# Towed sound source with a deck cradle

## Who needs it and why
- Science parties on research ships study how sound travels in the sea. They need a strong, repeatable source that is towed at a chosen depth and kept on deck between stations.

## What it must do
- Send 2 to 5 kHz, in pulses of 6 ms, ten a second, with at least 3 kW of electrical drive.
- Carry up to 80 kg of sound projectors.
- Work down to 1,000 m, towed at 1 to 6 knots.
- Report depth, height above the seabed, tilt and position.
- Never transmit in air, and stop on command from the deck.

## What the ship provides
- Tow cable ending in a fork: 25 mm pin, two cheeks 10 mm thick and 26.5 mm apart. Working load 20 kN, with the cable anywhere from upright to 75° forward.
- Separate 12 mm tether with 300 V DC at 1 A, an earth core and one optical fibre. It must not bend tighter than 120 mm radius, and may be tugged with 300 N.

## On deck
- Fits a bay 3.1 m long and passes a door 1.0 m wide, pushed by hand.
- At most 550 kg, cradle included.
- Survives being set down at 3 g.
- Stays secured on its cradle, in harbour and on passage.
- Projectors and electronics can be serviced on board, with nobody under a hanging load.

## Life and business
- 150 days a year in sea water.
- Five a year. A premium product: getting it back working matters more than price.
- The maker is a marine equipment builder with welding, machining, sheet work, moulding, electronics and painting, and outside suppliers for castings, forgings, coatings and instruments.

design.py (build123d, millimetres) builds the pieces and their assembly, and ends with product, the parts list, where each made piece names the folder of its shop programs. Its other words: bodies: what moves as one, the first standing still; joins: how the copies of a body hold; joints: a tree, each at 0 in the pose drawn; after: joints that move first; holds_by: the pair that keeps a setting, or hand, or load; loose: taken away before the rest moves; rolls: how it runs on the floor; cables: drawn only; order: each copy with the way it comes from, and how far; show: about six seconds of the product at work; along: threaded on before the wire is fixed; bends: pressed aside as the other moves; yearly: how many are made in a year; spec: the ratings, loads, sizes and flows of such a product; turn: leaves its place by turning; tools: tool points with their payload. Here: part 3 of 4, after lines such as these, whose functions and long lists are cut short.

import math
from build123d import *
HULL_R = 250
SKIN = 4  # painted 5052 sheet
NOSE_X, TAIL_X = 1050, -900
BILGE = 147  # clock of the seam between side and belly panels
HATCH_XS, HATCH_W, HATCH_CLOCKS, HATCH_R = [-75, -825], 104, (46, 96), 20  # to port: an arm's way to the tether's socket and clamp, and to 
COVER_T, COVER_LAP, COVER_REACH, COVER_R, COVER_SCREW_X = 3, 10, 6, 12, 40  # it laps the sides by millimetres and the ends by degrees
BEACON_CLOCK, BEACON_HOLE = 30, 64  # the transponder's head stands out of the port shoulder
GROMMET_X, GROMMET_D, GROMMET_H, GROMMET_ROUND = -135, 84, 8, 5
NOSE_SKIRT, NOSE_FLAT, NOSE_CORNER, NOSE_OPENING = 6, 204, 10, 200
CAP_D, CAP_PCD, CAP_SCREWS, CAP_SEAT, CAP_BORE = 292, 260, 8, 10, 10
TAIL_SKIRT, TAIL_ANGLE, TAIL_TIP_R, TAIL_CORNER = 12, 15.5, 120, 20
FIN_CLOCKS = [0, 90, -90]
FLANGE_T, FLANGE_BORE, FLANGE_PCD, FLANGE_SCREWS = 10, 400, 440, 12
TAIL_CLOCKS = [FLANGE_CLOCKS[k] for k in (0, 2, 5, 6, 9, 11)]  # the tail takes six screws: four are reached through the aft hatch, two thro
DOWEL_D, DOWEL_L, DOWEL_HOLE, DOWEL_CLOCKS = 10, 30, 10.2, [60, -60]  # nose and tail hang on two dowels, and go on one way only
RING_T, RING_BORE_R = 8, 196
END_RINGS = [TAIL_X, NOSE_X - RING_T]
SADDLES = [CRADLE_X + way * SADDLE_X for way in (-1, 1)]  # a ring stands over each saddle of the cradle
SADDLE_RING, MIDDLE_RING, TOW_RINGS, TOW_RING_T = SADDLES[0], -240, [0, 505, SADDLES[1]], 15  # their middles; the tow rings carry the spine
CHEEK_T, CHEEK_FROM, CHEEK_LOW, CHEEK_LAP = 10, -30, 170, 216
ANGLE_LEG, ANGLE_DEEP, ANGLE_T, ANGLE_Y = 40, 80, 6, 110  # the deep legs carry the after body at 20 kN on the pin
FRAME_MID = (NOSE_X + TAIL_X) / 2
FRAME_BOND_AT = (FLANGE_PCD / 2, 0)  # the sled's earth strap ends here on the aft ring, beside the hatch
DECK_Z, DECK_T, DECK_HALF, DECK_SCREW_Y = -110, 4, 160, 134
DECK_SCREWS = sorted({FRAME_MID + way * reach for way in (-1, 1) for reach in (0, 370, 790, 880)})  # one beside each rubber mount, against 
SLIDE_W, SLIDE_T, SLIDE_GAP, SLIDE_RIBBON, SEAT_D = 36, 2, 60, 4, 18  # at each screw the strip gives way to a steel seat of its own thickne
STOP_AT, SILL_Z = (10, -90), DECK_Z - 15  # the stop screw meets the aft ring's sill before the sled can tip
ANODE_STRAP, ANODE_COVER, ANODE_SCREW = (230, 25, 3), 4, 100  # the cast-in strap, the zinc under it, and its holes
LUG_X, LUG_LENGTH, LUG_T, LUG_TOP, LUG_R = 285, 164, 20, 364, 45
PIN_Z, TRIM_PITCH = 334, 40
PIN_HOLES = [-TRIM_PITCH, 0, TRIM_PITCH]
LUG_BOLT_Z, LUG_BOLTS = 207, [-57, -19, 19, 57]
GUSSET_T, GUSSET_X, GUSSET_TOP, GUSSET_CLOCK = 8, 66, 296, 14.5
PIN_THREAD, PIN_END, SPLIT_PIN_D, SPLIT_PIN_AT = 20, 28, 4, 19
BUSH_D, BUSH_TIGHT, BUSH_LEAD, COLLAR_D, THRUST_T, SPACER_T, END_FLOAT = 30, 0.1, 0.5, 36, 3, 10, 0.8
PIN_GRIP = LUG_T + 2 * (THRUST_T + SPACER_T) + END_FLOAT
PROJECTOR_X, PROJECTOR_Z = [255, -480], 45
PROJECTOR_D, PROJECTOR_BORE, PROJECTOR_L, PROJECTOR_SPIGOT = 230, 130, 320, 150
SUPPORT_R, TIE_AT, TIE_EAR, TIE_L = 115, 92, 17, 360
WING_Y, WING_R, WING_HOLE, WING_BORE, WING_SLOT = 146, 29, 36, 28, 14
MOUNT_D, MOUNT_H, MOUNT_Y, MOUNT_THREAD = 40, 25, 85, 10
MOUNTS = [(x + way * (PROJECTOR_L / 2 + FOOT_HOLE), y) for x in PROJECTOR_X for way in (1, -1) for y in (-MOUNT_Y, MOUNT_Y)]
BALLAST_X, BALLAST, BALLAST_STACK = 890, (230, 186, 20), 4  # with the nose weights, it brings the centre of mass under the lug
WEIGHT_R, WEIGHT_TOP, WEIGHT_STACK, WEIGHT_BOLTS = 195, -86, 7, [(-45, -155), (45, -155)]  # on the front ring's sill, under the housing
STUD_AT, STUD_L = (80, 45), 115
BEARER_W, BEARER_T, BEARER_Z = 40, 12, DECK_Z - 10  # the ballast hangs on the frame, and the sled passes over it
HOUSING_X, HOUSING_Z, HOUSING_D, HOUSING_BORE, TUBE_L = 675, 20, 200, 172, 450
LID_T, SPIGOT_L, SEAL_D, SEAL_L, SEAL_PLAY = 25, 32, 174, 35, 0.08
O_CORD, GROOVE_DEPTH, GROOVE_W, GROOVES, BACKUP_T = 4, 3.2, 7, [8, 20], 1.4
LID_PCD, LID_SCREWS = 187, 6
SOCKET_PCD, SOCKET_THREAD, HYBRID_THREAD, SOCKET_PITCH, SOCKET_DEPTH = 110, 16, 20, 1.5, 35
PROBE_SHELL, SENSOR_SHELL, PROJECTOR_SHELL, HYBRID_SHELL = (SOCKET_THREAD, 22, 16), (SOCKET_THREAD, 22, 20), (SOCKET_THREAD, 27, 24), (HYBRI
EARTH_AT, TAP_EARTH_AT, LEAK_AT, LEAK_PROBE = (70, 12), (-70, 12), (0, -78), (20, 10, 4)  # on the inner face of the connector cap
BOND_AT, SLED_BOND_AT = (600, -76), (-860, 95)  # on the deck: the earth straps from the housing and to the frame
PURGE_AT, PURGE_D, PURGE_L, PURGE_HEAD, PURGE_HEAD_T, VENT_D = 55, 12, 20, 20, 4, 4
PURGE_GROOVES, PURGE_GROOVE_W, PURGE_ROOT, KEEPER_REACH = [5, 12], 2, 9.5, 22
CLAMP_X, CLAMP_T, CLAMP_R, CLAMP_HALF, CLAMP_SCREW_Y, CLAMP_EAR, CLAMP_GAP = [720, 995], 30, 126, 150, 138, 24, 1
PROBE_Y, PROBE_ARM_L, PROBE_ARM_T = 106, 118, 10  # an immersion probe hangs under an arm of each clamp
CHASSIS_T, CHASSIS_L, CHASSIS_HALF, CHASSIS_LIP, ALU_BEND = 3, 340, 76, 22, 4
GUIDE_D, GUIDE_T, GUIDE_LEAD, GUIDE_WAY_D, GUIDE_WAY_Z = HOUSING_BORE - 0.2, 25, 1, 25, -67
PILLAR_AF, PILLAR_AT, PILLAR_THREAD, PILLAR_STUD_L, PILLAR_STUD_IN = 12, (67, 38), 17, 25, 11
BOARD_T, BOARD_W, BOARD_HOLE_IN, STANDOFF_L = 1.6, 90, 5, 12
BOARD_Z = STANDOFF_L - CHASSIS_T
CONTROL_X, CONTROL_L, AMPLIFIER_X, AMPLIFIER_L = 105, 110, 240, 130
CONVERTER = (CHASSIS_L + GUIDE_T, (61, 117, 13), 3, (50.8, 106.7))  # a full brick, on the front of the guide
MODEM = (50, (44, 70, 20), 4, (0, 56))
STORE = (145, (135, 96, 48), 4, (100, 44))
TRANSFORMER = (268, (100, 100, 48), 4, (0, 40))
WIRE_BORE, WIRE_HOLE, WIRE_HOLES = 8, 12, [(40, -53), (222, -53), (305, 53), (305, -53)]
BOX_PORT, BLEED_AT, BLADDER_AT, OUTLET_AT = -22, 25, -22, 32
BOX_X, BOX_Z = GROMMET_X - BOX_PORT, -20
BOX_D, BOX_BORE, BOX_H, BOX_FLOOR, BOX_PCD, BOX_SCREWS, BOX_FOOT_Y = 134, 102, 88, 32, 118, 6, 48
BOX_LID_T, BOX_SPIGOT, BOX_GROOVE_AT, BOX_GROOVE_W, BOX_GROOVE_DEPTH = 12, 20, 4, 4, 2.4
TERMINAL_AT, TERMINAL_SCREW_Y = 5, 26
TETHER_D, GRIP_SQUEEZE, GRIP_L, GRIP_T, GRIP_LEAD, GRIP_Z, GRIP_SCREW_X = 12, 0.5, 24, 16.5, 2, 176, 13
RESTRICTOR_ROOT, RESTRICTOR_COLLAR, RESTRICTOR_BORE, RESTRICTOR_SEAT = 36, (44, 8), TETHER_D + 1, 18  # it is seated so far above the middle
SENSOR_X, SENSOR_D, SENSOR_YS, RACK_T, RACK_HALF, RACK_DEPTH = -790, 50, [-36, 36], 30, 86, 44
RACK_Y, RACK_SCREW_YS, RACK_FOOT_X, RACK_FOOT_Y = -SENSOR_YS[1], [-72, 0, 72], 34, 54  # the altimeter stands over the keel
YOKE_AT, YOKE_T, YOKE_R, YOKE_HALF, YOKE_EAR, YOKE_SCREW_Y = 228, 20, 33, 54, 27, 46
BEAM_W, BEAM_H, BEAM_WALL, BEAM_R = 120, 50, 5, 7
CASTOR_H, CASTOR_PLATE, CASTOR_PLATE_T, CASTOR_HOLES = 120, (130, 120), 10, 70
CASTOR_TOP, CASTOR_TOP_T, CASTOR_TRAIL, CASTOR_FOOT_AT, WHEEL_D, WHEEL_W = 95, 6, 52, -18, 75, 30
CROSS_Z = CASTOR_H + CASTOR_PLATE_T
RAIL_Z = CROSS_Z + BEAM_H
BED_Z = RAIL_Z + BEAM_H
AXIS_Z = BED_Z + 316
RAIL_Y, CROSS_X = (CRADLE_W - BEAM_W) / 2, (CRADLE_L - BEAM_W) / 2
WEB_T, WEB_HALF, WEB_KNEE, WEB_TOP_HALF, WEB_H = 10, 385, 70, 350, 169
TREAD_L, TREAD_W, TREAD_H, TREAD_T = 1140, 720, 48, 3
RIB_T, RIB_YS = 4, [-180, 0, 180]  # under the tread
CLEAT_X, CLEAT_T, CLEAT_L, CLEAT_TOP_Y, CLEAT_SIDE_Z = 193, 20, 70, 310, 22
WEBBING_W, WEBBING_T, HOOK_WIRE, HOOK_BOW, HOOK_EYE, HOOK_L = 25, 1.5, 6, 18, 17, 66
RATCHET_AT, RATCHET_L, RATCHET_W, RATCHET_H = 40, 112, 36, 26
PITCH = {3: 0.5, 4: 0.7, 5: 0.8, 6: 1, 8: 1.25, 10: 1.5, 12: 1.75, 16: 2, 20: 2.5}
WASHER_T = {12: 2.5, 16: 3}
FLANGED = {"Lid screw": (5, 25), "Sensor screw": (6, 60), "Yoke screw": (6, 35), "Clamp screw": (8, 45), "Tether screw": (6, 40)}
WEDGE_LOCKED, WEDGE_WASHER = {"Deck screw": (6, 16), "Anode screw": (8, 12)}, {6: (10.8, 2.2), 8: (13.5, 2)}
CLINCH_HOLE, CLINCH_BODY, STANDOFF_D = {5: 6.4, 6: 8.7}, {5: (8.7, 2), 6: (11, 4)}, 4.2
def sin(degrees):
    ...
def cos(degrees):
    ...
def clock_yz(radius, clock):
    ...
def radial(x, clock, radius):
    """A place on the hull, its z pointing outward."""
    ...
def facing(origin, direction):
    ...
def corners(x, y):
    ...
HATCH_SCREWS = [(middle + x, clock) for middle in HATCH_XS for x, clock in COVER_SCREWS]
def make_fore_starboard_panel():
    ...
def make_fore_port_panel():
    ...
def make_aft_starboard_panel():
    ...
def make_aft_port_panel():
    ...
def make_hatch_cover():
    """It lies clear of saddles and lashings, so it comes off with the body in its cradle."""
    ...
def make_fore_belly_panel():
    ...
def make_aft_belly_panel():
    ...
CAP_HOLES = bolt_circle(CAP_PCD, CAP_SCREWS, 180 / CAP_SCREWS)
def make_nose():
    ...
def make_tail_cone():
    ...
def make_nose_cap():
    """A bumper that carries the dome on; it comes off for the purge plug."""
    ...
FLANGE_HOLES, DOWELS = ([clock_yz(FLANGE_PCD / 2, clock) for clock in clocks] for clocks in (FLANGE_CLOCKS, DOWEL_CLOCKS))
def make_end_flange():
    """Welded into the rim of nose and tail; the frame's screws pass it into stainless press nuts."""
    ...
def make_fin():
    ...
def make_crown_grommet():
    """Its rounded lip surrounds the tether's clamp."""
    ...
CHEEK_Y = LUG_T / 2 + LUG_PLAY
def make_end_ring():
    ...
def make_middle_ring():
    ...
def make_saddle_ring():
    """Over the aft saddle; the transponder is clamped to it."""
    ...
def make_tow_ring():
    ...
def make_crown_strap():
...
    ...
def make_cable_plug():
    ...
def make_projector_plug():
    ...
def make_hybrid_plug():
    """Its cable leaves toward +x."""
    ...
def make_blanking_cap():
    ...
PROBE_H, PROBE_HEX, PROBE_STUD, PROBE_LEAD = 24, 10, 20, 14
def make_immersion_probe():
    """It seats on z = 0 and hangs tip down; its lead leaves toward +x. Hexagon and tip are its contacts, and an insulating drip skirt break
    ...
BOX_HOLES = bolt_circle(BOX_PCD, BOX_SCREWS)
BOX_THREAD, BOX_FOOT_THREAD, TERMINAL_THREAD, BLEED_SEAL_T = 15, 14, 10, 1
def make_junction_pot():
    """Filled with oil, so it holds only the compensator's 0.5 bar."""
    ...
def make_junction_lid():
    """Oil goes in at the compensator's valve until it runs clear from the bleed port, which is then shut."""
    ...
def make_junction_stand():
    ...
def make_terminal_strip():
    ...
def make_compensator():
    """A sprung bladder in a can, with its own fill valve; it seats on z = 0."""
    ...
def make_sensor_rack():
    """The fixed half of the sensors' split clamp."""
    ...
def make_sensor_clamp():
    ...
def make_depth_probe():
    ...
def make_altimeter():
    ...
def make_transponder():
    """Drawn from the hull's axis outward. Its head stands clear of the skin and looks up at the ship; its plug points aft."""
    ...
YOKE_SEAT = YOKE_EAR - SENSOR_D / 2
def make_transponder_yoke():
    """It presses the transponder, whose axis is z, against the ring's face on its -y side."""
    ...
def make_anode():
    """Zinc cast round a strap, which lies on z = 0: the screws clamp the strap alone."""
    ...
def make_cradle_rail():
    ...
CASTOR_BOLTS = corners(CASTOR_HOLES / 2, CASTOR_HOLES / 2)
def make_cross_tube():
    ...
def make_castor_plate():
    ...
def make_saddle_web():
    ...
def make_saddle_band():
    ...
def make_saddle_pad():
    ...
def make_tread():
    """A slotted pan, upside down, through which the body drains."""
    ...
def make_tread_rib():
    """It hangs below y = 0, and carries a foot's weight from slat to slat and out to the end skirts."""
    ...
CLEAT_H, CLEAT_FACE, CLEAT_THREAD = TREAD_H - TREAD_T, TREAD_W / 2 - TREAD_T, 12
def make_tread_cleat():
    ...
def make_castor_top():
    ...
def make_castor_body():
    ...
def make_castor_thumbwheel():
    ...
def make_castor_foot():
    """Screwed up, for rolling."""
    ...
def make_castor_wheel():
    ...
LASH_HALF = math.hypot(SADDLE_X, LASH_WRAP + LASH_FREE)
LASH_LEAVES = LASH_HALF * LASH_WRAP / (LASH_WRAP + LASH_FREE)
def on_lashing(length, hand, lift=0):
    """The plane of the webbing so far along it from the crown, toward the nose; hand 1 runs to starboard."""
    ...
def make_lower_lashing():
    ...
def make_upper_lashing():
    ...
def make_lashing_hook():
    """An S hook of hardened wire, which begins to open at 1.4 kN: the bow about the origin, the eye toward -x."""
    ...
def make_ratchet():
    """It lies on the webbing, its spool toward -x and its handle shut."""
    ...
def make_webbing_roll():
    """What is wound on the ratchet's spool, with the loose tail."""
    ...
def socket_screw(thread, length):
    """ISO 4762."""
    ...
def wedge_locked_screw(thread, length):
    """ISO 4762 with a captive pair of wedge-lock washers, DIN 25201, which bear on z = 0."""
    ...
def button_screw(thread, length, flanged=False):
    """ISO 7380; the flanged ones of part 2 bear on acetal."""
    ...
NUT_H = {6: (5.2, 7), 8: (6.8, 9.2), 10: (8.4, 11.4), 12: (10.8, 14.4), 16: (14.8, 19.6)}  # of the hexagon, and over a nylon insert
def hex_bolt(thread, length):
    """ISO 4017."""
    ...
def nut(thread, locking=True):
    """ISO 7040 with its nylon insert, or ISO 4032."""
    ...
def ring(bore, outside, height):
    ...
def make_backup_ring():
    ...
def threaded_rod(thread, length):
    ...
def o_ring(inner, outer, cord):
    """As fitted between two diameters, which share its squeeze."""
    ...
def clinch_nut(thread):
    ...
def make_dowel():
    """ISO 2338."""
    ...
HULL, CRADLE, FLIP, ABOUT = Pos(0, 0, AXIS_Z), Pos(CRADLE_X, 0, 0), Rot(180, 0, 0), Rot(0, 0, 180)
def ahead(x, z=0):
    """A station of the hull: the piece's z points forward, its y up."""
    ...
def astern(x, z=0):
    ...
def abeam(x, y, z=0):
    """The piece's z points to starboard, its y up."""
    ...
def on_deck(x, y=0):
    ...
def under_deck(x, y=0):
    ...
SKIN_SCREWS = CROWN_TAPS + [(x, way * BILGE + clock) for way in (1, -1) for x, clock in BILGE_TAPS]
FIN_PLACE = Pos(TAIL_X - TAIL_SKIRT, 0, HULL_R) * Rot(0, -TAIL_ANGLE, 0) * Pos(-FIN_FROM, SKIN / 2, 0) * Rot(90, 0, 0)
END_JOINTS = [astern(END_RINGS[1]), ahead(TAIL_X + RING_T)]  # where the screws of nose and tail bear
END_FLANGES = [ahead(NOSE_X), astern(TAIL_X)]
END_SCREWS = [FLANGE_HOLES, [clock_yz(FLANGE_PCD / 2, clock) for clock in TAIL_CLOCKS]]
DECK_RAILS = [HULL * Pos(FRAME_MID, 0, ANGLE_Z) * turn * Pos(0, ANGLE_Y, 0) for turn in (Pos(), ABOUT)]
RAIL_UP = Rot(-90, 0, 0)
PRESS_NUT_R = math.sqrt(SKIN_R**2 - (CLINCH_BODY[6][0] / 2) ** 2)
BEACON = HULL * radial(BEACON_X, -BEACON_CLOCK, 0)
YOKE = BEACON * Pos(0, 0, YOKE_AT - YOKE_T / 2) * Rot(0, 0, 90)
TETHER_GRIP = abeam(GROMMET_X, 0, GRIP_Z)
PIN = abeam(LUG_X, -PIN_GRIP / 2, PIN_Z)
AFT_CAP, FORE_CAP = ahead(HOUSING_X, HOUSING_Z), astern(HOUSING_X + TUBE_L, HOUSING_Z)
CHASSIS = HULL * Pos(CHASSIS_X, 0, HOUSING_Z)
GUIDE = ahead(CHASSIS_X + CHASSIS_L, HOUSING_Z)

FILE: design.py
EARTHS = [AFT_CAP * Pos(*EARTH_AT, SPIGOT_L), AFT_CAP * Pos(0, 0, -LID_T) * FLIP * Rot(0, 0, -90), on_deck(*BOND_AT) * Rot(0, 0, 90),
          AFT_CAP * Pos(*TAP_EARTH_AT, SPIGOT_L) * Rot(0, 0, 90), on_deck(*SLED_BOND_AT) * ABOUT, END_JOINTS[1] * Pos(*FRAME_BOND_AT)]
RELIEF_SEAT = FORE_CAP * Pos(0, -PURGE_AT, -LID_T) * FLIP
PURGE = FORE_CAP * Pos(0, PURGE_AT, -LID_T)
KEEPER_SEAT = PURGE * Pos(0, -KEEPER_REACH, 0) * Rot(0, 180, 90)
CLAMPS = [ahead(x - CLAMP_T / 2, HOUSING_Z) for x in CLAMP_X]
BOX = HULL * Pos(BOX_X, 0, BOX_Z)
BOX_TOP = BOX * Pos(0, 0, BOX_H) * FLIP
SOCKET_SEATS = [AFT_CAP * Pos(x, y, -LID_T) * FLIP for x, y in SOCKET_PLACES]
HYBRID_SEATS = [SOCKET_SEATS[5], BOX * Pos(OUTLET_AT, 0, 0) * FLIP * Rot(0, 0, -90), BOX_TOP * Pos(BOX_PORT, 0, -BOX_LID_T) * FLIP]
BLEED_SEAT = BOX * Pos(BLEED_AT, 0, BOX_H + BOX_LID_T)
BLADDER_SEAT = BOX * Pos(BLADDER_AT, 0, 0) * FLIP
SUPPORTS = [HULL * Pos(x, 0, 0) * turn * Pos(PROJECTOR_L / 2, 0, 0) for x in PROJECTOR_X for turn in (Pos(), ABOUT)]
ALONG_X = Rot(0, 90, 0)
BALLAST_LOW = BEARER_Z - BEARER_T - BALLAST_STACK * BALLAST[2]
WEIGHT_FACES = [ahead(NOSE_X + WEIGHT_STACK * BALLAST[2]), astern(END_RINGS[1])]
CASTORS = [CRADLE * Pos(x, y, 0) for x, y in corners(CROSS_X, RAIL_Y)]
CLEATS = [CRADLE * turn * Pos(way * CLEAT_X - CLEAT_T / 2, CLEAT_FACE, BED_Z) * Plane.YZ.location for turn in (Pos(), ABOUT) for way in (-1, 1)]
LASHINGS = HULL * CRADLE
HOOKS = [LASHINGS * on_lashing(way * LASH_HALF, hand).location * turn for hand in (-1, 1) for way, turn in ((1, Pos() if hand > 0 else FLIP), (-1, ABOUT if hand < 0 else ABOUT * FLIP))]
RATCHETS = [LASHINGS * on_lashing(LASH_LEAVES + RATCHET_AT, hand).location * Pos(0, 0, WEBBING_T / 2) for hand in (-1, 1)]

if __name__ == "__main__":
    end_ring, tow_ring, flange, fin = make_end_ring(), make_tow_ring(), make_end_flange(), make_fin()
    bilge_strap, cheek, deck_rail, gusset = make_bilge_strap(), make_spine_cheek(), make_deck_rail(), make_gusset()
    thrust_washer, spacer, ballast, anode = make_thrust_washer(), make_fork_spacer(), make_ballast_plate(), make_anode()
    projector, support, mount, wing_grommet = make_projector(), make_projector_support(), make_rubber_mount(), make_harness_grommet()
    saddle, clamp, probe, socket, plug = make_housing_saddle(), make_housing_clamp(), make_immersion_probe(), make_bulkhead_socket(), make_cable_plug()
    rail, cross_tube, castor_plate, cleat = make_cradle_rail(), make_cross_tube(), make_castor_plate(), make_tread_cleat()
    web, band, pad, hook, ratchet, roll = make_saddle_web(), make_saddle_band(), make_saddle_pad(), make_lashing_hook(), make_ratchet(), make_webbing_roll()
    castor_top, castor_body, thumbwheel, castor_foot, wheel = make_castor_top(), make_castor_body(), make_castor_thumbwheel(), make_castor_foot(), make_castor_wheel()
    skin_screw, tread_screw, unit_screw, cap_nut, press_nut = button_screw(6, 10), button_screw(6, 12), button_screw(4, 10), clinch_nut(5), clinch_nut(6)
    m3x6, m3x30, m4x8, m4x12, m5x12, m5x20 = (socket_screw(*size) for size in ((3, 6), (3, 30), (4, 8), (4, 12), (5, 12), (5, 20)))
    m6x16, m6x20, m6x25, m6x35, m6x40 = (socket_screw(6, length) for length in (16, 20, 25, 35, 40))
    m8x12, m8x25 = (socket_screw(8, length) for length in (12, 25))
    deck_screw, anode_screw = (wedge_locked_screw(*size) for size in WEDGE_LOCKED.values())
    deck_seat, hatch_cover, pillar, pillar_stud = make_deck_seat(), make_hatch_cover(), make_chassis_pillar(), threaded_rod(6, PILLAR_STUD_L)
    castor_bolt, lug_bolt, tie_rod, stud = hex_bolt(10, 30), hex_bolt(16, 70), threaded_rod(10, TIE_L), threaded_rod(12, STUD_L)
    nut6, nut8, nut10, nut12, nut16 = nut(6), nut(8), nut(10), nut(12), nut(16)
    washer12, washer16, standoff = ring(13, 24, WASHER_T[12]), ring(17, 30, WASHER_T[16]), ring(3, STANDOFF_D, STANDOFF_L)
    cap_seal, backup, purge_seal = o_ring(GROOVE_D, SEAL_D, O_CORD), make_backup_ring(), o_ring(PURGE_ROOT, PURGE_D, 1.5)
    face_seal, hybrid_seal = (o_ring(stud + 1, stud + 1 + 2 * FACE_CORD, FACE_CORD) for stud in (SOCKET_THREAD, HYBRID_THREAD))
    projector_socket, projector_plug, hybrid_socket, hybrid_plug = make_projector_socket(), make_projector_plug(), make_hybrid_socket(), make_hybrid_plug()
    bush, dowel, bearer, slide_strip, tether_clamp = make_tow_bush(), make_dowel(), make_ballast_bearer(), make_slide_strip(), make_tether_clamp()
    lock_washer, earth_tag, anode_nut = ring(4.3, 8, LOCK_WASHER_T), make_earth_tag(), nut(8, locking=False)
    lid_screw, sensor_screw, yoke_screw, clamp_screw, tether_screw = (button_screw(*size, flanged=True) for size in FLANGED.values())
    chassis_grommet, rib, weight, weight_bolt = make_chassis_grommet(), make_tread_rib(), make_nose_weight(), hex_bolt(12, 180)
    assembly = Compound(children=[
        *[CRADLE * Pos(0, way * RAIL_Y, RAIL_Z + BEAM_H / 2) * rail for way in (-1, 1)],  # Cradle rail
        *[CRADLE * Pos(way * CROSS_X, 0, CROSS_Z + BEAM_H / 2) * Rot(0, 0, 90) * cross_tube for way in (-1, 1)],  # Cross tube
        *[place * Pos(0, 0, CASTOR_H) * castor_plate for place in CASTORS],  # Castor plate
        *[place * castor_top for place in CASTORS],  # Castor top
        *[place * castor_body for place in CASTORS],  # Castor body
        *[place * thumbwheel for place in CASTORS],  # Castor thumbwheel
        *[place * castor_foot for place in CASTORS],  # Castor foot
        *[place * Pos(CASTOR_TRAIL, 0, WHEEL_D / 2) * Rot(90, 0, 0) * wheel for place in CASTORS],  # Castor wheel
        *[place * Pos(x, y, CASTOR_H - CASTOR_TOP_T) * FLIP * castor_bolt for place in CASTORS for x, y in CASTOR_BOLTS],  # Castor bolt
        *[ahead(x - WEB_T / 2, BED_Z - AXIS_Z) * web for x in SADDLES],  # Saddle web
        *[HULL * Pos(x, 0, 0) * band for x in SADDLES],  # Saddle band
        *[HULL * Pos(x, 0, 0) * pad for x in SADDLES],  # Saddle pad

        *[place * cleat for place in CLEATS],  # Tread cleat
        CRADLE * Pos(0, 0, BED_Z) * make_tread(),  # Tread-1
        *[CRADLE * Pos(0, y + RIB_T / 2, BED_Z + TREAD_H - TREAD_T) * Rot(90, 0, 0) * rib for y in RIB_YS],  # Tread rib
        *[CRADLE * Pos(x, y, BED_Z + TREAD_H) * tread_screw for x, y in corners(CLEAT_X, CLEAT_TOP_Y)],  # Tread screw
        *[CRADLE * facing((x, y, BED_Z + CLEAT_SIDE_Z), (0, y, 0)) * tread_screw for x, y in corners(CLEAT_X, TREAD_W / 2)],  # Tread screw
        LASHINGS * make_lower_lashing(),  # Lower lashing-1
        LASHINGS * make_upper_lashing(),  # Upper lashing-1
        *[place * hook for place in HOOKS],  # Lashing hook
        *[place * ratchet for place in RATCHETS],  # Ratchet
        *[place * roll for place in RATCHETS],  # Webbing roll
        *[ahead(x) * end_ring for x in END_RINGS],  # End ring
        ahead(SADDLE_RING - RING_T / 2) * make_saddle_ring(),  # Saddle ring-1
        ahead(MIDDLE_RING - RING_T / 2) * make_middle_ring(),  # Middle ring-1
        *[ahead(x - TOW_RING_T / 2) * tow_ring for x in TOW_RINGS],  # Tow ring
        HULL * make_crown_strap(),  # Crown strap-1
        *[HULL * Rot(way * BILGE, 0, 0) * bilge_strap for way in (1, -1)],  # Bilge strap
        *[abeam(0, y) * cheek for y in (-CHEEK_Y, CHEEK_Y + CHEEK_T)],  # Spine cheek
        *[place * RAIL_UP * deck_rail for place in DECK_RAILS],  # Deck rail
        *[place * Pos(x - FRAME_MID, DECK_SCREW_Y - ANGLE_Y, 0) * deck_seat for place in DECK_RAILS for x in DECK_SCREWS],  # Deck seat
        *[place * Pos(0, ANGLE_LEG - SLIDE_W / 2, 0) * slide_strip for place in DECK_RAILS],  # Slide strip
        *[HULL * Pos(x, 0, BEARER_Z - BEARER_T / 2) * bearer for x in BEARERS],  # Ballast bearer
        *[place * Pos(x, y, 0) * FLIP * dowel for place in END_JOINTS for x, y in DOWELS],  # Dowel
        abeam(GROMMET_X, -GRIP_T) * make_tether_bracket(),  # Tether bracket-1
        *[TETHER_GRIP * turn * tether_clamp for turn in (Pos(), FLIP * ABOUT)],  # Tether clamp
        HULL * Pos(GROMMET_X, 0, GRIP_Z + RESTRICTOR_SEAT) * make_bend_restrictor(),  # Bend restrictor-1
        *[TETHER_GRIP * FLIP * Pos(way * GRIP_SCREW_X, 0, GRIP_T) * tether_screw for way in (-1, 1)],  # Tether screw
        abeam(LUG_X, LUG_T / 2) * make_tow_lug(),  # Tow lug-1
        *[place * gusset for way in (-1, 1) for place in (ahead(LUG_X + way * GUSSET_X - GUSSET_T / 2), astern(LUG_X + way * GUSSET_X + GUSSET_T / 2))],  # Gusset
        *[abeam(LUG_X + x, y, LUG_BOLT_Z) * washer16 for y in (-CHEEK_Y - CHEEK_T, CHEEK_Y + CHEEK_T + WASHER_T[16]) for x in LUG_BOLTS],  # Lug washer
        *[abeam(LUG_X + x, -CHEEK_Y - CHEEK_T - WASHER_T[16], LUG_BOLT_Z) * lug_bolt for x in LUG_BOLTS],  # Lug bolt
        *[abeam(LUG_X + x, CHEEK_Y + CHEEK_T + WASHER_T[16], LUG_BOLT_Z) * FLIP * nut16 for x in LUG_BOLTS],  # Lug nut
        *[abeam(LUG_X + x, LUG_T / 2, PIN_Z) * bush for x in PIN_HOLES],  # Tow bush
        PIN * make_tow_pin(),  # Tow pin-1
        *[PIN * Pos(0, 0, z) * spacer for z in (-SPACER_T, -PIN_GRIP)],  # Fork spacer
        *[PIN * Pos(0, 0, z) * thrust_washer for z in (-SPACER_T - THRUST_T, SPACER_T - PIN_GRIP)],  # Thrust washer
        PIN * Pos(0, 0, -PIN_GRIP) * FLIP * make_castle_nut(),  # Castle nut-1
        PIN * facing((0, 15, -PIN_GRIP - SPLIT_PIN_AT), (0, 1, 0)) * make_split_pin(),  # Split pin-1
        under_deck(0) * FLIP * make_equipment_deck(),  # Equipment deck-1
        *[on_deck(x, y) * deck_screw for x, y in DECK_FIXINGS],  # Deck screw
        *[on_deck(x, y) * anode_nut for x, y in ANODE_FIXINGS],  # Anode nut
        *[on_deck(x, y) * Pos(0, 0, NUT_H[8][0]) * anode for x, y in ANODES],  # Anode
        *[on_deck(x, y) * Pos(0, 0, NUT_H[8][0] + ANODE_STRAP[2]) * anode_screw for x, y in ANODE_FIXINGS],  # Anode screw
        on_deck(*STOP_AT) * nut(12, locking=False),  # Weld nut-1
        on_deck(*STOP_AT) * Pos(0, 0, NUT_H[12][0]) * socket_screw(12, 40),  # Stop screw-1
        *[HULL * Pos(x, y, BEARER_Z) * stud for x, y in STUDS],  # Ballast stud
        *[HULL * Pos(BALLAST_X, 0, BEARER_Z - BEARER_T - (k + 1) * BALLAST[2]) * ballast for k in range(BALLAST_STACK)],  # Ballast plate
        *[HULL * Pos(x, y, BALLAST_LOW) * FLIP * washer12 for x, y in STUDS],  # Ballast washer
        *[HULL * Pos(x, y, BALLAST_LOW - WASHER_T[12]) * FLIP * nut12 for x, y in STUDS],  # Ballast nut
        *[ahead(NOSE_X + k * BALLAST[2]) * weight for k in range(WEIGHT_STACK)],  # Nose weight
        *[place * Pos(x, y, 0) * washer12 for place in WEIGHT_FACES for x, y in WEIGHT_BOLTS],  # Weight washer
        *[WEIGHT_FACES[0] * Pos(x, y, WASHER_T[12]) * weight_bolt for x, y in WEIGHT_BOLTS],  # Weight bolt
        *[WEIGHT_FACES[1] * Pos(x, y, WASHER_T[12]) * nut12 for x, y in WEIGHT_BOLTS],  # Weight nut
        *[HULL * Pos(x, 0, PROJECTOR_Z) * projector for x in PROJECTOR_X],  # Projector
        *[place * support for place in SUPPORTS],  # Projector support
        *[place * Pos(0, way * WING_Y, PROJECTOR_Z) * ALONG_X * wing_grommet for place in SUPPORTS for way in (-1, 1)],  # Harness grommet
        *[HULL * Pos(x + TIE_L / 2, y, z) * ALONG_X * tie_rod for x in PROJECTOR_X for y, z in TIES],  # Tie rod
        *[place * Pos(DECK_T, y, z) * ALONG_X * nut10 for place in SUPPORTS for y, z in TIES],  # Tie nut
        *[on_deck(x, y) * mount for x, y in MOUNTS],  # Rubber mount
        *[under_deck(x, y) * m8x12 for x, y in MOUNTS],  # Mount screw
        *[on_deck(x, y) * Pos(0, 0, MOUNT_H + DECK_T) * m8x12 for x, y in MOUNTS],  # Mount screw
        AFT_CAP * make_pressure_tube(),  # Pressure tube-1
        AFT_CAP * make_connector_cap(),  # Connector cap-1
        FORE_CAP * make_purge_cap(),  # Purge cap-1
        *[cap * Pos(0, 0, z + (GROOVE_W - BACKUP_T) / 2) * cap_seal for cap in (AFT_CAP, FORE_CAP) for z in GROOVES],  # Cap O-ring
        *[cap * Pos(0, 0, z + GROOVE_W - BACKUP_T) * backup for cap in (AFT_CAP, FORE_CAP) for z in GROOVES],  # Backup ring
        *[cap * Pos(x, y, -LID_T) * FLIP * m6x35 for cap in (AFT_CAP, FORE_CAP) for x, y in LID_HOLES],  # End cap screw
        PURGE * make_purge_plug(),  # Purge plug-1
        *[PURGE * Pos(0, 0, z + PURGE_GROOVE_W / 2) * purge_seal for z in PURGE_GROOVES],  # Purge O-ring
        KEEPER_SEAT * make_plug_keeper(),  # Plug keeper-1
        KEEPER_SEAT * Pos(0, 0, KEEPER[2]) * m6x16,  # Keeper screw-1
        RELIEF_SEAT * make_relief_valve(),  # Relief valve-1
        SOCKET_SEATS[0] * make_probe_socket(),  # Probe socket-1
        *[place * socket for place in SOCKET_SEATS[1:3]],  # Bulkhead socket
        *[place * projector_socket for place in SOCKET_SEATS[3:5]],  # Projector socket
        *[place * hybrid_socket for place in HYBRID_SEATS],  # Hybrid socket
        *[place * Pos(0, 0, FACE_GROOVE_DEPTH / 2) * face_seal for place in [*SOCKET_SEATS[:5], RELIEF_SEAT, BLADDER_SEAT]],  # Face O-ring
        *[place * Pos(0, 0, FACE_GROOVE_DEPTH / 2) * hybrid_seal for place in HYBRID_SEATS],  # Hybrid O-ring
        SOCKET_SEATS[0] * make_probe_plug(),  # Probe plug-1
        *[place * plug for place in SOCKET_SEATS[1:3]],  # Cable plug
        *[place * projector_plug for place in SOCKET_SEATS[3:5]],  # Projector plug
        *[place * hybrid_plug for place in HYBRID_SEATS[:2]],  # Hybrid plug
        HYBRID_SEATS[2] * make_blanking_cap(),  # Blanking cap-1
        *[place * lock_washer for place in EARTHS],  # Lock washer
        *[place * Pos(0, 0, LOCK_WASHER_T) * earth_tag for place in EARTHS],  # Earth tag
        *[place * Pos(0, 0, LOCK_WASHER_T + TAG_T) * m4x8 for place in EARTHS],  # Earth screw
        AFT_CAP * Pos(*LEAK_AT, SPIGOT_L) * make_leak_probe(),  # Leak probe-1
        CHASSIS * make_chassis(),  # Chassis-1
        *[CHASSIS * Pos(CHASSIS_T, y, z) * ALONG_X * m5x12 for y, z in TAB_HOLES],  # Chassis screw
        *[AFT_CAP * Pos(x, y, SPIGOT_L + PILLAR_STUD_L - PILLAR_STUD_IN) * pillar_stud for x, y in PILLARS],  # Pillar stud
        *[AFT_CAP * Pos(x, y, SPIGOT_L) * pillar for x, y in PILLARS],  # Chassis pillar
        GUIDE * make_chassis_guide(),  # Chassis guide-1
        *[GUIDE * Pos(x, y, GUIDE_T) * m6x40 for x, y in PILLARS],  # Pillar screw
        *[GUIDE * Pos(x, y, -CHASSIS_T) * FLIP * m5x12 for x, y in TAB_HOLES],  # Guide screw
        *[CHASSIS * Pos(x, y, -CHASSIS_T) * standoff for x, y in STANDOFFS],  # Standoff
        *[CHASSIS * Pos(x, y, -CHASSIS_T) * chassis_grommet for x, y in WIRE_HOLES],  # Chassis grommet
        CHASSIS * Pos(CONVERTER[0], 0, 0) * ALONG_X * FLIP * make_converter(),  # Converter-1
        CHASSIS * Pos(MODEM[0], 0, -CHASSIS_T) * make_fibre_modem(),  # Fibre modem-1
        CHASSIS * Pos(STORE[0], 0, -CHASSIS_T) * make_capacitor_store(),  # Capacitor store-1
        CHASSIS * Pos(TRANSFORMER[0], 0, -CHASSIS_T) * make_matching_transformer(),  # Matching transformer-1
        *[GUIDE * Pos(x, y, 0) * FLIP * m3x30 for x, y in CONVERTER_SCREWS],  # Converter screw
        *[CHASSIS * Pos(x, y, 0) * unit_screw for x, y in UNIT_SCREWS],  # Module screw
        CHASSIS * Pos(CONTROL_X, 0, BOARD_Z) * make_control_board(),  # Control board-1
        CHASSIS * Pos(AMPLIFIER_X, 0, BOARD_Z) * make_amplifier_board(),  # Amplifier board-1
        *[CHASSIS * Pos(x, y, BOARD_Z + BOARD_T) * m3x6 for x, y in STANDOFFS],  # Board screw
        *[place * saddle for place in CLAMPS],  # Housing saddle
        *[place * clamp for place in CLAMPS],  # Housing clamp
        *[under_deck(x, y) * m8x25 for x, y in CLAMP_FEET],  # Saddle screw
        *[HULL * Pos(x, way * CLAMP_SCREW_Y, HOUSING_Z + CLAMP_GAP + CLAMP_EAR) * clamp_screw for x in CLAMP_X for way in (-1, 1)],  # Clamp screw
        *[place * PROBE_SEAT * probe for place in CLAMPS],  # Immersion probe
        *[place * PROBE_SEAT * Pos(0, 0, -PROBE_ARM_T) * FLIP * nut8 for place in CLAMPS],  # Probe nut
        on_deck(BOX_X) * make_junction_stand(),  # Junction stand-1
        BOX * make_junction_pot(),  # Junction pot-1
        BOX_TOP * make_junction_lid(),  # Junction lid-1
        BOX_TOP * Pos(0, 0, BOX_GROOVE_AT + BOX_GROOVE_W / 2) * o_ring(BOX_LID[-1], BOX_BORE, 3),  # Lid O-ring-1
        *[BOX * Pos(x, y, BOX_H + BOX_LID_T) * lid_screw for x, y in BOX_HOLES],  # Lid screw
        BOX * Pos(TERMINAL_AT, 0, BOX_FLOOR) * make_terminal_strip(),  # Terminal strip-1
        *[BOX * Pos(TERMINAL_AT, way * TERMINAL_SCREW_Y, BOX_FLOOR + 4) * m4x12 for way in (-1, 1)],  # Terminal screw
        BLEED_SEAT * ring(6.7, 11, BLEED_SEAL_T),  # Bleed seal-1
        BLEED_SEAT * Pos(0, 0, BLEED_SEAL_T) * m6x16,  # Bleed screw-1
        BLADDER_SEAT * make_compensator(),  # Compensator-1
        *[BOX * Pos(0, way * BOX_FOOT_Y, -DECK_T) * FLIP * m6x16 for way in (-1, 1)],  # Pot screw
        *[on_deck(x, y) * Pos(0, 0, DECK_T) * m6x16 for x, y in STAND_FEET],  # Stand screw
        *[under_deck(x, y) * nut6 for x, y in STAND_FEET],  # Deck nut
        on_deck(SENSOR_X, RACK_Y) * make_sensor_rack(),  # Sensor rack-1
        on_deck(SENSOR_X, RACK_Y) * ABOUT * make_sensor_clamp(),  # Sensor clamp-1
        *[under_deck(x, y) * m6x20 for x, y in RACK_FEET],  # Rack screw
        *[on_deck(SENSOR_X - RACK_DEPTH, RACK_Y + y) * Pos(0, 0, RACK_T / 2) * ALONG_X * FLIP * sensor_screw for y in RACK_SCREW_YS],  # Sensor screw
        on_deck(*SENSORS[0]) * make_depth_probe(),  # Depth probe-1
        on_deck(*SENSORS[1]) * make_altimeter(),  # Altimeter-1
        BEACON * make_transponder(),  # Transponder-1
        YOKE * make_transponder_yoke(),  # Transponder yoke-1
        *[YOKE * facing((way * YOKE_SCREW_Y, YOKE_SEAT, YOKE_T / 2), (0, 1, 0)) * yoke_screw for way in (-1, 1)],  # Yoke screw
        ahead(NOSE_X) * make_nose(),  # Nose-1
        astern(TAIL_X) * make_tail_cone(),  # Tail cone-1
        *[place * flange for place in END_FLANGES],  # End flange
        *[place * Pos(x, y, FLANGE_T) * press_nut for place, holes in zip(END_FLANGES, END_SCREWS) for x, y in holes],  # Flange nut
        *[place * Pos(x, y, 0) * m6x25 for place, holes in zip(END_JOINTS, END_SCREWS) for x, y in holes],  # Flange screw
        *[HULL * Rot(clock, 0, 0) * FIN_PLACE * fin for clock in FIN_CLOCKS],  # Fin
        *[ahead(NOSE_X + NOSE_FLAT - SKIN) * Pos(x, y, 0) * FLIP * cap_nut for x, y in CAP_HOLES],  # Clinch nut
        ahead(NOSE_X + NOSE_FLAT) * make_nose_cap(),  # Nose cap-1
        *[ahead(NOSE_X + NOSE_FLAT + CAP_SEAT) * Pos(x, y, 0) * m5x20 for x, y in CAP_HOLES],  # Nose cap screw
        HULL * make_fore_belly_panel(),  # Fore belly panel-1
        HULL * make_aft_belly_panel(),  # Aft belly panel-1
        HULL * make_fore_starboard_panel(),  # Fore starboard panel-1
        HULL * make_fore_port_panel(),  # Fore port panel-1
        HULL * make_aft_starboard_panel(),  # Aft starboard panel-1
        HULL * make_aft_port_panel(),  # Aft port panel-1
        *[HULL * radial(x, clock, HULL_R) * skin_screw for x, clock in SKIN_SCREWS],  # Skin screw
        *[HULL * radial(x, -clock, PRESS_NUT_R) * FLIP * press_nut for x, clock in HATCH_SCREWS],  # Hatch nut
        *[HULL * Pos(x, 0, 0) * hatch_cover for x in HATCH_XS],  # Hatch cover
        *[HULL * radial(x, -clock, HULL_R + COVER_T) * tread_screw for x, clock in HATCH_SCREWS],  # Hatch screw
        HULL * Pos(GROMMET_X, 0, 0) * make_crown_grommet(),  # Crown grommet-1
    ])


# ================================================================ the product
FORWARD, AFT, PORT, STARBOARD, ABOVE, BELOW = [1, 0, 0], [-1, 0, 0], [0, 1, 0], [0, -1, 0], [0, 0, 1], [0, 0, -1]
YELLOW, GREY, STAINLESS = "#f7c200 paint", "#c6c9cb paint", "stainless steel"
ALUMINIUM, V4A, TITANIUM, ACETAL, STEEL = "aluminium 5052-H32", "stainless steel 316", "titanium grade 2", "acetal (POM)", "mild steel S235"
PHENOLIC, HARD_ALUMINIUM, PTFE = "phenolic laminate", "aluminium 6061-T6", "PTFE"
DUPLEX = "stainless steel 2205"


def copies(name, last, first=1, step=1):
    return [f"{name}-{k}" for k in range(first, last + 1, step)]


def put(names, way, travel):
    return {"put": [names] if isinstance(names, str) else names, "from": way, "travel": travel}


def pairs(names, others, how):
    """Joins: each of the first with the other of the same rank, or all with a single other."""
    return [[name, other, how] for name, other in zip(names, others * len(names) if len(others) == 1 else others)]


def made(material, finish, *names, **more):
    return {name: {"folder": name.lower().replace(" ", "_"), "material": material, "finish": finish, **more} for name in names}


def bought(what, *names, finish=STAINLESS, material=V4A, **more):
    return {name: {"bought": what, "finish": finish, "material": material, **more} for name in names}


def thread(male, size, start, end, pitch=None):
    return {"male": male, "d": size, "pitch": pitch or PITCH[size], "from": list(start), "to": list(end)}


def module(what, name, unit, finish, grams):
    holes = [thread(False, unit[2], (x, y, 0), (x, y, -UNIT_THREAD)) for x, y in unit_holes(unit)]
    return bought(what, name, finish=finish, material=HARD_ALUMINIUM, grams=grams, threads=holes)


def flanged(name, grams):
    size, length = FLANGED[name]
    return bought(f"flanged button screw ISO 7380-2 M{size} x {length}, A4", name, grams=grams, threads=[thread(True, size, (0, 0, 0), (0, 0, -length))])


def wedge_locked(name, grams):
    size, length = WEDGE_LOCKED[name]
    return bought(f"socket head combi screw M{size} x {length} with captive wedge-lock washers, A4", name, grams=grams, threads=[thread(True, size, (0, 0, 0), (0, 0, WEDGE_WASHER[size][1] - length))])


def stud_thread(size):
    return thread(True, size, (0, 0, 0), (0, 0, -SOCKET_STUD), SOCKET_PITCH)


def sleeve_thread(male, shell):
    return thread(male, shell[2], (0, 0, SOCKET_HEX + 4), (0, 0, SOCKET_H), 1.5)


def connector(kind, rating, shell, socket_name, plug_name, colour, grams):
    """A socket and the plug that alone fits it."""
    return {**bought(f"{kind} bulkhead socket M{shell[0]} x 1.5, keyed shell {shell[2]}, {rating}", socket_name, finish="titanium", material=TITANIUM, grams=grams,
                     threads=[stud_thread(shell[0]), sleeve_thread(True, shell)]),
            **bought(f"{kind} cable plug with locking sleeve, keyed shell {shell[2]}, {rating}", plug_name, finish=f"{colour} plastic", material=ACETAL, grams=grams // 2,
                     threads=[sleeve_thread(False, shell)])}


CASTOR, LASHING = "levelling castor GD-100F, 750 kg", "ratchet strap 25 mm with two S hooks, 100 daN"

PIECES = {
    **made(ALUMINIUM, YELLOW, "Fore starboard panel", "Fore port panel", "Aft starboard panel", "Aft port panel", "Fore belly panel", "Aft belly panel", "Hatch cover", "Nose", "Tail cone", "End flange", "Fin"),
    **made(ACETAL, "#5d5a63 plastic", "Nose cap"),
    **made(DUPLEX, STAINLESS, "End ring", "Saddle ring", "Middle ring", "Tow ring", "Deck rail"),
    **made(V4A, STAINLESS, "Crown strap", "Bilge strap", "Spine cheek", "Equipment deck", "Projector support", "Junction stand"),
    **made(V4A, STAINLESS, "Tow pin", "Fork spacer", "Ballast bearer", "Tether bracket", "Deck seat"),
    **made(PTFE, "white plastic", "Slide strip"),
    **made(V4A, YELLOW, "Tow lug", "Gusset"),
    **made(PHENOLIC, "#7a4a26 plastic", "Tow bush"),
    **made(ACETAL, "white plastic", "Thrust washer", "Housing saddle", "Housing clamp", "Sensor rack", "Sensor clamp", "Transponder yoke"),
    **made(ACETAL, "black plastic", "Junction pot", "Junction lid", "Tether clamp"),
    **made(TITANIUM, "titanium", "Pressure tube", "Connector cap", "Purge cap", "Purge plug", "Plug keeper"),
    **made(ALUMINIUM, "aluminium", "Chassis"),
    **made(HARD_ALUMINIUM, "aluminium", "Chassis guide", "Chassis pillar"),
    **made("FR4", "green plastic", "Control board", "Amplifier board"),
    **made(STEEL, "zinc steel", "Ballast plate", "Nose weight"),
    **made(STEEL, GREY, "Cradle rail", "Cross tube", "Castor plate", "Saddle web", "Saddle band", "Tread cleat"),
    **made(ALUMINIUM, "#d8d6d8 paint", "Tread", "Tread rib"),
    **made("rubber EPDM", "black rubber", "Saddle pad"),
    **bought(CASTOR, "Castor top", finish="zinc steel", material=STEEL, grams=600),
    **bought(CASTOR, "Castor body", finish="#e4dfcf paint", material="aluminium A380", grams=900),
    **bought(CASTOR, "Castor thumbwheel", finish="#6a1c14 plastic", material="PA6", grams=60),
    **bought(CASTOR, "Castor foot", finish="black rubber", material=STEEL, grams=200),
    **bought(CASTOR, "Castor wheel", finish="black plastic", material="PA6", grams=140),
    **bought(LASHING, "Lower lashing", "Upper lashing", finish="#3a2c28 fabric", material="fabric", grams=50),
    **bought(LASHING, "Webbing roll", finish="#3a2c28 fabric", material="fabric", grams=10),
    **bought(LASHING, "Lashing hook", finish="zinc steel", material="spring steel", grams=42),
    **bought(LASHING, "Ratchet", grams=230),
    **bought("free-flooded ring projector 2 to 5 kHz, 1 kV, 2 kW pulsed", "Projector", finish="black rubber", material="PZT ceramic", grams=34000),
    **bought("rubber bobbin 40 x 25, M8 female both ends, A4", "Rubber mount", finish="black rubber", material="rubber CR", grams=80,
             threads=[thread(False, 8, (0, 0, 0), (0, 0, MOUNT_THREAD)), thread(False, 8, (0, 0, MOUNT_H), (0, 0, MOUNT_H - MOUNT_THREAD))]),
    **bought("slit open grommet 28 x 36 x 4", "Harness grommet", finish="black rubber", material="rubber EPDM", grams=4),
    **bought("open grommet 8 x 12 x 3", "Chassis grommet", finish="black rubber", material="rubber EPDM", grams=0.7),
    **bought("open grommet 56 x 68 x 10", "Crown grommet", finish="black rubber", material="rubber EPDM", grams=48),
    **bought("bend restrictor for a 12 mm cable, ten split links, locks at 120 mm radius", "Bend restrictor", finish="black plastic", material="PA6", grams=320),
    **connector("wet-mate", "3 contacts 50 V 3 A", PROBE_SHELL, "Probe socket", "Probe plug", "#1d8a7a", 55),
    **connector("wet-mate", "4 contacts 300 V 5 A", SENSOR_SHELL, "Bulkhead socket", "Cable plug", "#1f4fa8", 65),
    **connector("wet-mate", "3 contacts 1500 V 5 A", PROJECTOR_SHELL, "Projector socket", "Projector plug", "#b3261e", 90),
    **connector("dry-mate electro-optical", "3 contacts 600 V 10 A and 1 fibre", HYBRID_SHELL, "Hybrid socket", "Hybrid plug", "#c98a2b", 140),
    **bought("blanking cap for a dry-mate socket, shell 30", "Blanking cap", finish="#b3261e plastic", material=ACETAL, grams=25, threads=[sleeve_thread(False, HYBRID_SHELL)]),

    **bought("pressure relief valve M16 x 1.5, opens at 0.7 bar, 150 bar outside", "Relief valve", finish="titanium", material=TITANIUM, grams=40, threads=[stud_thread(SOCKET_THREAD)]),
    **bought("bonded seal M6, 6.7 x 11 x 1, A4 and NBR", "Bleed seal", grams=0.4),
    **module("isolated DC-DC converter 300 V to 48 V, 300 W, fused and current-limited, full brick", "Converter", CONVERTER, "black plastic", 260),
    **module("fibre modem RS-485, 12 V 2 W", "Fibre modem", MODEM, "#2b5aa6 paint", 90),
    **module("capacitor module 63 V 100 mF with bleed resistor", "Capacitor store", STORE, "#20306a plastic", 900),
    **module("potted matching transformer 48 V to 960 V with a centre tap and a split tuning choke, 4 kVA pulsed", "Matching transformer", TRANSFORMER, "black plastic", 1900),
    **bought("terminal strip, 4 poles, 600 V 10 A", "Terminal strip", finish="grey plastic", material="PA6", grams=25),
    **bought("oil compensator 0.15 l, 0.5 bar, M16 x 1.5", "Compensator", finish="#2b5aa6 plastic", material=ACETAL, grams=450, threads=[stud_thread(SOCKET_THREAD)]),
    **bought("two-contact immersion probe M8 with drip skirt, 5 V, 50 ohms in the sea", "Immersion probe", grams=25, threads=[thread(True, 8, (0, 0, 0), (0, 0, -PROBE_STUD))]),
    **bought("self-adhesive leak probe, 5 V", "Leak probe", finish="#2b5aa6 plastic", material="FR4", grams=1),
    **bought("ring terminal DIN 46234 4-1", "Earth tag", finish="tin", material="copper", grams=0.7),
    **bought("serrated lock washer DIN 6798 A 4.3, A4", "Lock washer", grams=0.15),
    **bought("depth and temperature sensor 100 bar, RS-485, 12 V 0.5 W", "Depth probe", finish="titanium", material=TITANIUM, grams=600),
    **bought("altimeter 200 kHz, RS-485, 12 V 2 W", "Altimeter", finish="black plastic", material=ACETAL, grams=700),
    **bought("acoustic transponder 25 kHz, RS-485, 12 V 3 W", "Transponder", finish="black plastic", material=ACETAL, grams=300),
    **bought("zinc anode 1.7 kg on a cast-in stainless strap, bolt centres 200", "Anode", finish="zinc", material="zinc", grams=1830),
    **bought("castle nut DIN 935 M20, A4", "Castle nut", grams=70, threads=[thread(False, PIN_THREAD, (0, 0, 0), (0, 0, 22))]),
    **bought("split pin ISO 1234 4 x 36, A4", "Split pin", grams=3),
    **bought("scarf-cut PTFE backup ring 167.6 x 173.8 x 1.4", "Backup ring", finish="white plastic", material="PTFE", grams=5, flexible=True),
    **bought("ORING 166x4", "Cap O-ring", finish="black rubber", material="rubber NBR"),
    **bought("ORING 96x3", "Lid O-ring", finish="black rubber", material="rubber NBR"),
    **bought("ORING 21x1.5", "Hybrid O-ring", finish="black rubber", material="rubber NBR"),
    **bought("ORING 17x1.5", "Face O-ring", finish="black rubber", material="rubber NBR"),
    **bought("ORING 9x1.5", "Purge O-ring", finish="black rubber", material="rubber NBR"),
    # Screws in tapped metal go in with medium threadlocker, but for the hatch and tether screws and those with lock washers (earth, deck, anode); acetal grips its screws by itself.
    **bought("ISO7380 M4x10", "Module screw"),
    **bought("ISO7380 M6x10", "Skin screw"),
    **bought("ISO7380 M6x12", "Tread screw", "Hatch screw"),
    **bought("ISO4762 M3x6", "Board screw"),
    **bought("ISO4762 M3x30", "Converter screw"),
    **bought("ISO4762 M4x8", "Earth screw"),
    **bought("ISO4762 M4x12", "Terminal screw"),
    **bought("ISO4762 M5x12", "Chassis screw", "Guide screw"),
    **bought("ISO4762 M5x20", "Nose cap screw"),
    **bought("ISO4762 M6x16", "Keeper screw", "Pot screw", "Stand screw", "Bleed screw"),
    **bought("ISO4762 M6x20", "Rack screw"),
    **bought("ISO4762 M6x25", "Flange screw"),
    **bought("ISO4762 M6x35", "End cap screw"),
    **bought("ISO4762 M6x40", "Pillar screw"),
    **bought("ISO4762 M8x12", "Mount screw"),
    **bought("ISO4762 M8x25", "Saddle screw"),
    **bought("ISO4762 M12x40", "Stop screw"),
    **flanged("Lid screw", grams=4),
    **flanged("Sensor screw", grams=13),
    **flanged("Yoke screw", grams=8),
    **flanged("Clamp screw", grams=19),
    **flanged("Tether screw", grams=9),
    **wedge_locked("Deck screw", grams=7),
    **wedge_locked("Anode screw", grams=12),
    **bought("ISO4017 M10x30", "Castor bolt"),
    **bought("ISO4017 M12x180", "Weight bolt"),
    **bought("ISO4017 M16x70", "Lug bolt"),
    **bought(f"ROD M6x{PILLAR_STUD_L}", "Pillar stud"),
    **bought(f"ROD M10x{TIE_L}", "Tie rod"),
    **bought(f"ROD M12x{STUD_L}", "Ballast stud"),
    **bought("ISO7040 M6", "Deck nut"),
    **bought("ISO7040 M8", "Probe nut"),
    **bought("ISO7040 M10", "Tie nut"),
    **bought("ISO7040 M12", "Ballast nut", "Weight nut"),
    **bought("ISO7040 M16", "Lug nut"),
    **bought("ISO4032 M8", "Anode nut"),
    **bought("ISO4032 M12", "Weld nut"),
    **bought("ISO7089 M12", "Ballast washer", "Weight washer"),
    **bought("ISO7089 M16", "Lug washer"),
    **bought("CLINCH M5", "Clinch nut"),
    **bought("CLINCH M6", "Flange nut", "Hatch nut"),
    **bought(f"ISO2338 {DOWEL_D}x{DOWEL_L}", "Dowel"),
    **bought(f"STANDOFF M3x{STANDOFF_L}", "Standoff"),
}

AFT_RINGS, FORE_RINGS = ["End ring-1", "Saddle ring-1", "Middle ring-1"], [*copies("Tow ring", len(TOW_RINGS)), "End ring-2"]
JOINS = [
    # The cradle: MIG fillets.
    *[[rail, other, "weld"] for rail in copies("Cradle rail", 2) for other in copies("Cross tube", 2) + copies("Saddle web", 2)],
    *pairs(copies("Castor plate", 4), copies("Cross tube", 2) * 2, "weld"),
    *pairs(copies("Saddle band", 2), copies("Saddle web", 2), "weld"),
    *pairs(copies("Tread cleat", 4), ["Cradle rail-2"] * 2 + ["Cradle rail-1"] * 2, "weld"),
    *pairs(copies("Saddle pad", 2), copies("Saddle band", 2), "glue"),
    # Frame, lug, nose, tail and tread: TIG.
    *[[bar, ring_, "weld"] for bar in ["Crown strap-1", *copies("Bilge strap", 2), *copies("Deck rail", 2)] for ring_ in AFT_RINGS + FORE_RINGS],
    *[[cheek_, other, "weld"] for cheek_ in copies("Spine cheek", 2) for other in FORE_RINGS + ["Crown strap-1"]],
    *[[bar, rail, "weld"] for bar in copies("Ballast bearer", len(BEARERS)) for rail in copies("Deck rail", 2)],
    ["Tether bracket-1", "Crown strap-1", "weld"],
    *pairs(copies("Deck seat", len(DECK_FIXINGS)), [rail for rail in copies("Deck rail", 2) for _ in DECK_SCREWS], "weld"),
    *pairs(copies("Gusset", 4), ["Tow lug-1"], "weld"),
    *pairs(["Weld nut-1", *copies("Anode nut", len(ANODE_FIXINGS))], ["Equipment deck-1"], "weld"),
    *pairs(copies("End flange", 2), ["Nose-1", "Tail cone-1"], "weld"),
    *pairs(copies("Fin", 3), ["Tail cone-1"], "weld"),
    *pairs(copies("Tread rib", len(RIB_YS)), ["Tread-1"], "weld"),
    *pairs(copies("Tow bush", len(PIN_HOLES)), ["Tow lug-1"], "press"),
    *pairs(copies("Dowel", 4), ["End ring-2"] * 2 + ["End ring-1"] * 2, "press"),
    *pairs(copies("Slide strip", 2), copies("Deck rail", 2), "glue"),
    ["Leak probe-1", "Connector cap-1", "glue"],
    # Self-clinching: the sheet flows into a groove under their knurl
    *pairs(copies("Clinch nut", CAP_SCREWS), ["Nose-1"], "press"),
    *pairs(copies("Flange nut", FLANGE_SCREWS + len(TAIL_CLOCKS)), ["End flange-1"] * FLANGE_SCREWS + ["End flange-2"] * len(TAIL_CLOCKS), "press"),
    *pairs(copies("Hatch nut", len(HATCH_SCREWS)), ["Aft port panel-1"], "press"),
    *pairs(copies("Standoff", len(STANDOFFS)), ["Chassis-1"], "press"),
    *pairs(copies("Housing clamp", 2), ["Pressure tube-1"], "clamp"),
    *pairs(["Depth probe-1", "Altimeter-1"], ["Sensor clamp-1"], "clamp"),
    ["Transponder-1", "Transponder yoke-1", "clamp"],
    *pairs(copies("Cap O-ring", 4), ["Connector cap-1"] * 2 + ["Purge cap-1"] * 2, "press"),
    ["Lid O-ring-1", "Junction lid-1", "press"],
    ["Split pin-1", "Tow pin-1", "stake"],
    *pairs(copies("Lashing hook", 4), ["Saddle web-2", "Saddle web-1"] * 2, "linked"),  # open hooks, which only the webbing's pull keeps in their holes
    *pairs(copies("Harness grommet", 8), [name for name in copies("Projector support", 4) for _ in range(2)], "snap"),
    *pairs(copies("Chassis grommet", len(WIRE_HOLES)), ["Chassis-1"], "snap"),
    ["Crown grommet-1", "Crown strap-1", "snap"],
]


def projector_steps(n):
    fore, aft = f"Projector support-{2 * n - 1}", f"Projector support-{2 * n}"
    return [{"put": [f"Projector-{n}"]}, put(fore, FORWARD, 20), put(aft, AFT, 20), put(copies("Tie rod", 4 * n, 4 * n - 3), FORWARD, TIE_L),
            put(copies("Tie nut", 8 * n - 4, 8 * n - 7), FORWARD, 20), put(copies("Tie nut", 8 * n, 8 * n - 3), AFT, 20),
            put(copies("Harness grommet", 4 * n - 2, 4 * n - 3), FORWARD, 15), put(copies("Harness grommet", 4 * n, 4 * n - 1), AFT, 15)]


def cap_seal_steps(first, way):
    return [put(copies("Backup ring", first + 1, first), way, SPIGOT_L), put(copies("Cap O-ring", first + 1, first), way, SPIGOT_L)]


def flange_screw_steps(before, clocks, way):
    """They come in between the straps, then go along the hull into their holes."""
    steps = []
    for k, clock in enumerate(clocks):
        y, z = clock_yz(1, clock)
        outward = [0, 0, -80] if z < -0.9 else [0, math.copysign(220, way * y), 0]
        steps.append({"put": [f"Flange screw-{before + k + 1}"], "path": [[way * 30, 0, 0], outward]})
    return steps


def hook_step(k):
    """A hook is turned through its hole."""
    centre, normal = HOOKS[k].position, Plane(HOOKS[k]).z_dir
    return {"put": [f"Lashing hook-{k + 1}"], "turn": {"at": list(centre), "axis": list(normal), "angle": 190 if k % 2 else 95}, "from": ABOVE, "travel": 100}


def radial_steps(name, clocks, way=1):
    """The copies at each clock go in together: from outside, or with way -1 from inside."""
    return [put([f"{name}-{k + 1}" for k, at in enumerate(clocks) if at == clock], [0, *clock_yz(way, clock)], 15) for clock in sorted(set(clocks))]


def earth_steps(n, way):
    return [put(f"{name}-{n}", way, 15) for name in ("Lock washer", "Earth tag", "Earth screw")]


SKIN_SCREW_CLOCKS, HATCH_SCREW_CLOCKS = [clock for _, clock in SKIN_SCREWS], [-clock for _, clock in HATCH_SCREWS]
PANEL_WAY = 2 * BEACON_CLOCK  # the aft port panel comes on at this clock, over the transponder's head
# What is built aside; a later group may take in an earlier one.
GROUPS = {
    "tread": [{"put": ["Tread-1"]}, put(copies("Tread rib", len(RIB_YS)), BELOW, 50)],
    "lug": [{"put": ["Tow lug-1"]}, put(copies("Gusset", 3, 1, 2), PORT, 20), put(copies("Gusset", 4, 2, 2), STARBOARD, 20), put(copies("Tow bush", len(PIN_HOLES)), STARBOARD, 25)],
    "nose flange": [{"put": ["End flange-1"]}, put(copies("Flange nut", FLANGE_SCREWS), FORWARD, 8)],
    "tail flange": [{"put": ["End flange-2"]}, put(copies("Flange nut", FLANGE_SCREWS + len(TAIL_CLOCKS), FLANGE_SCREWS + 1), AFT, 8)],
    "nose": [{"put": ["Nose-1"]}, put("@nose flange", AFT, 20), put(copies("Clinch nut", CAP_SCREWS), AFT, 10)],
    "tail": [{"put": ["Tail cone-1"]}, put("@tail flange", FORWARD, 20), *[put(f"Fin-{k + 1}", [-sin(TAIL_ANGLE), *clock_yz(cos(TAIL_ANGLE), clock)], 20) for k, clock in enumerate(FIN_CLOCKS)]],
    "hatch panel": [{"put": ["Aft port panel-1"]}, *radial_steps("Hatch nut", HATCH_SCREW_CLOCKS, -1)],
    "fore projector": projector_steps(1),
    "aft projector": projector_steps(2),
    "connector cap": [
        {"put": ["Connector cap-1"]}, put([*copies("Face O-ring", 5), "Hybrid O-ring-1"], AFT, 5),
        put(["Probe socket-1", *copies("Bulkhead socket", 2), *copies("Projector socket", 2), "Hybrid socket-1"], AFT, 40), *cap_seal_steps(1, FORWARD),
        put("Leak probe-1", FORWARD, 10), *earth_steps(1, FORWARD), *earth_steps(4, FORWARD), *earth_steps(2, AFT), put(copies("Pillar stud", len(PILLARS)), FORWARD, 20)],
    "heat sink": [{"put": ["Chassis guide-1"]}, put("Converter-1", FORWARD, 20), put(copies("Converter screw", 4), AFT, 35)],
    "electronics": [
        {"put": ["Chassis-1"]}, put(copies("Standoff", len(STANDOFFS)), BELOW, 15), put(copies("Chassis grommet", len(WIRE_HOLES)), ABOVE, 10),
        put(["Fibre modem-1", "Capacitor store-1", "Matching transformer-1"], BELOW, 25), put(copies("Module screw", len(UNIT_SCREWS)), ABOVE, 15),
        put("@connector cap", AFT, 20), put(copies("Chassis screw", 2), FORWARD, 15), put(copies("Chassis pillar", len(PILLARS)), FORWARD, 20),
        put("@heat sink", FORWARD, 20), put(copies("Pillar screw", len(PILLARS)), FORWARD, 45), put(copies("Guide screw", 2), AFT, 15),
        put(["Control board-1", "Amplifier board-1"], ABOVE, 40), put(copies("Board screw", len(STANDOFFS)), ABOVE, 10)],
    "purge cap": [{"put": ["Purge cap-1"]}, *cap_seal_steps(3, AFT), put("Face O-ring-6", FORWARD, 5), put("Relief valve-1", FORWARD, 40)],
    "purge plug": [{"put": ["Purge plug-1"]}, put(copies("Purge O-ring", 2), AFT, PURGE_L)],
    "housing": [
        {"put": ["Pressure tube-1"]}, put("@electronics", AFT, TUBE_L), put(copies("End cap screw", LID_SCREWS), AFT, 40),
        put("@purge cap", FORWARD, 40), put(copies("End cap screw", 2 * LID_SCREWS, LID_SCREWS + 1), FORWARD, 40),
        put("@purge plug", FORWARD, 25), put("Plug keeper-1", FORWARD, 15), put("Keeper screw-1", FORWARD, 20)],
    "junction lid": [{"put": ["Junction lid-1"]}, put("Lid O-ring-1", BELOW, BOX_SPIGOT), put("Hybrid O-ring-3", ABOVE, 5), put("Hybrid socket-3", ABOVE, 40), put("Blanking cap-1", ABOVE, 20)],
    # The lid goes on with its bleed port open; the box is filled and bled before the bleed screw goes in.
    "junction box": [
        {"put": ["Junction pot-1"]}, put("Terminal strip-1", ABOVE, BOX_H), put(copies("Terminal screw", 2), ABOVE, BOX_H),
        put(["Face O-ring-7", "Hybrid O-ring-2"], BELOW, 5), put("Hybrid socket-2", BELOW, 40),
        put("@junction lid", ABOVE, 30), put(copies("Lid screw", BOX_SCREWS), ABOVE, 30),
        put("Junction stand-1", BELOW, 40), put(copies("Pot screw", 2), BELOW, 20), put("Compensator-1", BELOW, 40), put("Hybrid plug-2", BELOW, 20),
        put("Bleed seal-1", ABOVE, 5), put("Bleed screw-1", ABOVE, 20)],
